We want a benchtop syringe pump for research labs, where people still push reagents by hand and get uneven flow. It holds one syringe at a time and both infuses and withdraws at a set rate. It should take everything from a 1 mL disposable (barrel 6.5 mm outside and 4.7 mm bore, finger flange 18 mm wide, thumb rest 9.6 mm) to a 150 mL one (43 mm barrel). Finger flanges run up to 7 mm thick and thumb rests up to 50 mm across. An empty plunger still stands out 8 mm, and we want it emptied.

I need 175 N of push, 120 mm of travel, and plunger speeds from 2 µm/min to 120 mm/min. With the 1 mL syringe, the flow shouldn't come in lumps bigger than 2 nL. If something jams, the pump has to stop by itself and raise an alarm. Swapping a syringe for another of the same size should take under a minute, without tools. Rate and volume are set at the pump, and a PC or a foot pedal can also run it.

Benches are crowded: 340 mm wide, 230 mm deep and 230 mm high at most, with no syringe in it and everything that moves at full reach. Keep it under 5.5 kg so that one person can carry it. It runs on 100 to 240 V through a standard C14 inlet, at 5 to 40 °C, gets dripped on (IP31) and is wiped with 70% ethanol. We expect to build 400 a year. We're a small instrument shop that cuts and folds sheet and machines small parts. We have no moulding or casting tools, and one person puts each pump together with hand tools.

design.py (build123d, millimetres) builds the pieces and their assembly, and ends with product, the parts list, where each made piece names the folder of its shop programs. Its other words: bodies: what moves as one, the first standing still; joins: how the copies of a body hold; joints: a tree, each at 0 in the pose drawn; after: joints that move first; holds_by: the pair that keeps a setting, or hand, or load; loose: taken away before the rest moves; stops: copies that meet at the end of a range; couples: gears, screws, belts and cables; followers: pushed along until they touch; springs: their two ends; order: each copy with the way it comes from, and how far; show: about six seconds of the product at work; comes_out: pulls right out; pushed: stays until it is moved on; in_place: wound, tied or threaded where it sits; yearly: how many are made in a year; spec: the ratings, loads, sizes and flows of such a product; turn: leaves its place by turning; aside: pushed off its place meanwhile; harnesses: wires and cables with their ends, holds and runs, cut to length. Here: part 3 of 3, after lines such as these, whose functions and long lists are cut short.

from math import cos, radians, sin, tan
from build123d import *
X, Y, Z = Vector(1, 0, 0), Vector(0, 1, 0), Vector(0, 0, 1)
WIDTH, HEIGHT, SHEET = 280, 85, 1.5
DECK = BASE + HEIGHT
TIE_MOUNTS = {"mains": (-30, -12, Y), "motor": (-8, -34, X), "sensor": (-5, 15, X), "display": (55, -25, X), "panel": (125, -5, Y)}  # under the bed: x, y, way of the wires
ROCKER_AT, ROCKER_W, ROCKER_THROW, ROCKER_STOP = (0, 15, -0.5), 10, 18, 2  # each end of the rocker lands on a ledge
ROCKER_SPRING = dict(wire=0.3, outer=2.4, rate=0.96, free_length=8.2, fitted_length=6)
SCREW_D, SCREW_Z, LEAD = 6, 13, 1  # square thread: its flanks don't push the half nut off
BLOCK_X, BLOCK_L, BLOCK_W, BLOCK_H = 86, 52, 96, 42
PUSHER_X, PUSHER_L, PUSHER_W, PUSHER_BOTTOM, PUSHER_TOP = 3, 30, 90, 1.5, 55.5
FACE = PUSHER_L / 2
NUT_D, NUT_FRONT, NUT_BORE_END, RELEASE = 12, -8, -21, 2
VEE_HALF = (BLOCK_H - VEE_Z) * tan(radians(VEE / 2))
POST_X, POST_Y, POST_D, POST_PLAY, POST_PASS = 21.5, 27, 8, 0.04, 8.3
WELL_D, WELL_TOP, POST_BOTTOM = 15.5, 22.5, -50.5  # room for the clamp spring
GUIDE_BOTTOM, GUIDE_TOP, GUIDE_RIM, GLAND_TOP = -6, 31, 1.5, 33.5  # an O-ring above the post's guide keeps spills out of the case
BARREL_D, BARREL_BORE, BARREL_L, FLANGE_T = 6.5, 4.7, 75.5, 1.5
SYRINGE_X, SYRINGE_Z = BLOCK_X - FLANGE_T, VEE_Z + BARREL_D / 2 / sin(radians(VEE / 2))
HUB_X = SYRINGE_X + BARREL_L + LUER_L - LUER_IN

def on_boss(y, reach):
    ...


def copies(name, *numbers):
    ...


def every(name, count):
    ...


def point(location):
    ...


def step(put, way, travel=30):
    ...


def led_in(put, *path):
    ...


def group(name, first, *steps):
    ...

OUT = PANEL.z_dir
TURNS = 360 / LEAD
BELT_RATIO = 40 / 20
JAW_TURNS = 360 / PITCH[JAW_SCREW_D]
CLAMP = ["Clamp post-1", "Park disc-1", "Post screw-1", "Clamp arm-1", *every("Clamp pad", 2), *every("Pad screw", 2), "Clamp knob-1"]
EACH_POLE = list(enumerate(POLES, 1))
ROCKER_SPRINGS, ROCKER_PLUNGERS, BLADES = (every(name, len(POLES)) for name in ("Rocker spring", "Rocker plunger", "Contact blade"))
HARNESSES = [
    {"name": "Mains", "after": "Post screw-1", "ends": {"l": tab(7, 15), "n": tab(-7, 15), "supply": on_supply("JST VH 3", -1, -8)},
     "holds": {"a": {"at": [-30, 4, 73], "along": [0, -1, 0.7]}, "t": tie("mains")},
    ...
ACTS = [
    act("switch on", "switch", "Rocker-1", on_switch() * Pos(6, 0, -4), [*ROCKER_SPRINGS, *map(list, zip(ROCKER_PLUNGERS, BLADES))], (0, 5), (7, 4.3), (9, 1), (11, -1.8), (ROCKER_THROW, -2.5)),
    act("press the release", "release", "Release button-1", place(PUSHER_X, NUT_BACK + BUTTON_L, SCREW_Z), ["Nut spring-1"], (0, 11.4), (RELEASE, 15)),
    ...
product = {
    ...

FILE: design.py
    "couples": [
        {"follows": "screw", "drive": "motor", "between": ["Large pulley-1", "Small pulley-1"], "belt": "Belt-1"},
        {"follows": "feed", "drive": "screw", "ratio": 1 / TURNS, "between": ["Half nut-1", "Lead screw-1"]},  # undone while the release is held in
        {"follows": "front jaw", "drive": "jaws", "ratio": 1 / JAW_TURNS, "between": ["Front jaw-1", "Jaw screw-1"], "left": True},
        {"follows": "back jaw", "drive": "jaws", "ratio": 1 / JAW_TURNS, "between": ["Back jaw-1", "Jaw screw-1"]},
    ],
    "followers": [
        {"joint": "plunger", "between": ["Plunger-1", "Anvil-1"], "pushed": True},
        *[{"joint": f"tip {n}", "between": [f"Rocker plunger-{n}", f"Contact blade-{n}"], "toward": -1} for n, _ in EACH_POLE],
        *[{"joint": f"contact {n}", "between": [f"Contact blade-{n}", f"Rocker plunger-{n}"], "toward": 1} for n, _ in EACH_POLE],
    ],
    "springs": [
        {"copy": "Nut spring-1", "from": ["pusher", [PUSHER_X, NUT_BORE_END, DECK + SCREW_Z]], "to": ["nut", [PUSHER_X, NUT_FRONT, DECK + SCREW_Z]]},
        {"copy": "Clamp spring-1", "from": ["frame", [BLOCK_X + POST_X, POST_Y, DECK + WELL_TOP - GUIDE_RIM]], "to": ["clamp", [BLOCK_X + POST_X, POST_Y, DECK + POST_BOTTOM]]},
        *[{"copy": f"Rocker spring-{n}", "from": ["rocker", point(on_boss(y, 0))], "to": [f"tip {n}", point(on_boss(y, ROCKER_SPRING["fitted_length"]))]} for n, y in EACH_POLE],
    ],
    "order": [
        {"put": ["Shell-1"]}, step(every("Floor nut", 6), Z, 5), step(every("Inlet nut", 2), -Y, 5),
        step([*every("Board standoff", 4), "Earth stud-1"], Y), step([*every("Display standoff", 4), *every("Key standoff", 2)], OUT),
        step("Side wall-1", -X), step("Side wall-2", X),
        group("jaws", "Jaw screw-1", step("Anvil-1", X), step("Front jaw-1", -Y, 70), step("Back jaw-1", Y, 50)),
        group("pusher", "Pusher-1", step(copies("Bush", 1, 2), -X), step(copies("Bush", 3, 4), X),
              step("Nut spring-1", Y, 80), step("Half nut-1", Y, 70),
              step("Guide screw, thread lock-1", X), step("Release button-1", Y), step("@jaws", -Y, 100), step(every("Anvil screw", 2), -X),
              step("Jaw knob-1", -Y), step("Hub screw-4", -Z, 10)),
        group("block", "Syringe block-1", step(["End bearing inner-1", "End bearing outer-1"], -X), step("Post O-ring-1", -Z, 40), step("Post guide-1", -Z, 40)),
        group("guide", "Drive housing-1", step(["Fixed bearing inner-1", "Fixed bearing outer-1"], -X, 50), step("Retainer-1", -X, 40), step(every("Retainer screw", 2), -X, 40),
              step("Collar-1", X), step(every("Guide rod", 2), X), step("@pusher", X, 130),
              {**step("Lead screw-1", X, 170), "aside": {copy: [0, -RELEASE, 0] for copy in ("Half nut-1", "Release button-1")}},
              step("Collar-2", -X, 40), step("Large pulley-1", -X, 40), step("Hub screw-1", -Z), step("Lock nut-1", -X),  # to 1 N m
              step("@block", X), step(copies("Rod screw", 3, 4), -Z)),
        step("@guide", Z), led_in("Bed-1", -Z * 25, -Y * 15, -Z * 80), step(every("Block screw", 8), -Z, 110),
        step(copies("Rod screw", 1, 2), -Z, 110),  # locked last, once the pusher slides freely from end to end
        group("motor", ["Motor-1", "Motor shaft-1"], step("Motor mount-1", -X), step(every("Motor screw", 4), -X), step("Small pulley-1", -X), step("Stall disc-1", X), step(copies("Hub screw", 2, 3), -Z, 15)),
        step("Stall sensor-1", -Z, 90), step(every("Sensor screw", 2), -Z, 90), step("@motor", -Z, 130),
        {"put": ["Belt-1"], "in_place": "wound"},  # with the motor raised: looped under the small pulley, and slid onto the large one from its end
        step(every("Mount screw", 4), -X, 40), led_in("Sill-1", Z * 1, -X * 20), step("End cap-1", -X), step(every("End cap screw", 2), -X),
        group("keys", "Key board-1", *[step([f"Key switch-{n}", f"Key stem-{n}"], OUT) for n in (1, 2, 3, 4)]),
        led_in("@keys", -OUT * 10, Y * 30, -Z * 90), step(every("Key board screw", 2), -OUT, 12),
        led_in("Gasket-1", -OUT * 10, Y * 30, -Z * 90), led_in("Display-1", -OUT * 12, Y * 30, -Z * 90), step(every("Display screw", 4), -OUT, 10), step("Overlay-1", OUT),
        group("control", "Control board-1", step(["Serial socket-1", "Control socket-1"], Y)),
        led_in("@control", -Y * 3, -Y * 60, -Z * 90), led_in(every("Board screw", 4), -Y * 30, -Z * 90), step(every("Jack screw", 4), Y),
        led_in("Pedal socket-1", -Y * 30, -Z * 90), step("Pedal nut-1", Y), step(["Mains inlet-1", "Rocker-1", *ROCKER_SPRINGS, *ROCKER_PLUNGERS, *BLADES], Y, 40), step(every("Inlet screw", 2), Y), step("Drip rail-1", Y),
        led_in("Tie mount-6", -Y * 30, -Z * 40), *[led_in(f"{name}-{n}", -Y * 25, -Z * 40) for n in (1, 2) for name in ("Earth washer", "Earth nut")],
        step(every("Tie mount", len(TIE_MOUNTS)), -Z, 90), *[step(f"Ledge {name}-1", -Z, 90) for name in ("spacer", "washer", "screw")],
        group("clamp", "Clamp arm-1", step(every("Clamp pad", 2), -Y), step(every("Pad screw", 2), Z), step("Clamp post-1", -Z), step("Clamp knob-1", Z)),
        step("@clamp", Z, 100), led_in("Clamp spring-1", -Z * 120), led_in("Park disc-1", -Z * 10, -Y * 10, -Z * 50), step("Post screw-1", -Z, 60),
        group("floor", "Floor-1", step(every("Supply spacer", 4), Z), step("Power supply-1", Z), step(every("Supply washer", 4), -Z), step(every("Supply screw", 4), -Z), step(every("Foot", 4), -Z)),
        step("@floor", -Z, 60), step(every("Floor screw", 6), -Z),
        step("Flange plate-1", Z), step(every("Tie rod", 2), X, 80), step(every("Tie screw", 2), -X, 15), step(every("End knob", 2), X),
        group("syringe", ["Syringe barrel-1", "Plunger-1", "Piston-1"], step(["Needle hub-1", "Needle-1", "Needle cap-1"], X)),
        {**led_in("@syringe", Z * 30, -Y * 70), "aside": {copy: [0, 0, 35] for copy in CLAMP}},
    ],
    "harnesses": HARNESSES,
    "spec": {
        "size": [WIDTH, None, None], "grams": 4700, "volts": 230, "watts": 65, "ip": 31, "rpm": 264, "range_c": [5, 40],
        "mates": [["Syringe barrel-1", "luer male"], ["Motor mount-1", "NEMA 17"]],
        "wetted": ["Syringe barrel-1", "Piston-1", "Needle hub-1", "Needle-1"], "meets": ["water", "ethanol"],
        "work": [{"drive": "motor", "by": "motor", "out": "feed", "travel": 140, "newtons": 196, "rated": 180}],  # the driver's sense resistors hold the motor to this torque, so a stall stays within the fixed bearing's rating
        "loads": [{"on": "Pusher-1", "newtons": 196, "way": [-1, 0, 0], "at": [PUSHER_X + FACE, 0, DECK + PUSHER_TOP]},
                  {"on": "Syringe block-1", "newtons": 196, "way": [1, 0, 0], "at": [BLOCK_X, VEE_HALF, DECK + BLOCK_H - 2]}],
        "flows": [{"of": "water", "in": [SYRINGE_X + BARREL_L / 2, 0, DECK + SYRINGE_Z], "out": [HUB_X + 8.5, 0, DECK + SYRINGE_Z], "bore": 0.25}],
        "acts": ACTS,
    },
    "show": [{"move": {"clamp.slide": 25}, "seconds": 0.7}, {"move": {"clamp.slide": 0}, "seconds": 0.6}, {"move": {"switch": ROCKER_THROW}, "seconds": 0.3}, {"light": True, "seconds": 0.5},
             {"move": {"motor": 50 * TURNS * BELT_RATIO}, "seconds": 4.2, "steady": True}],
}
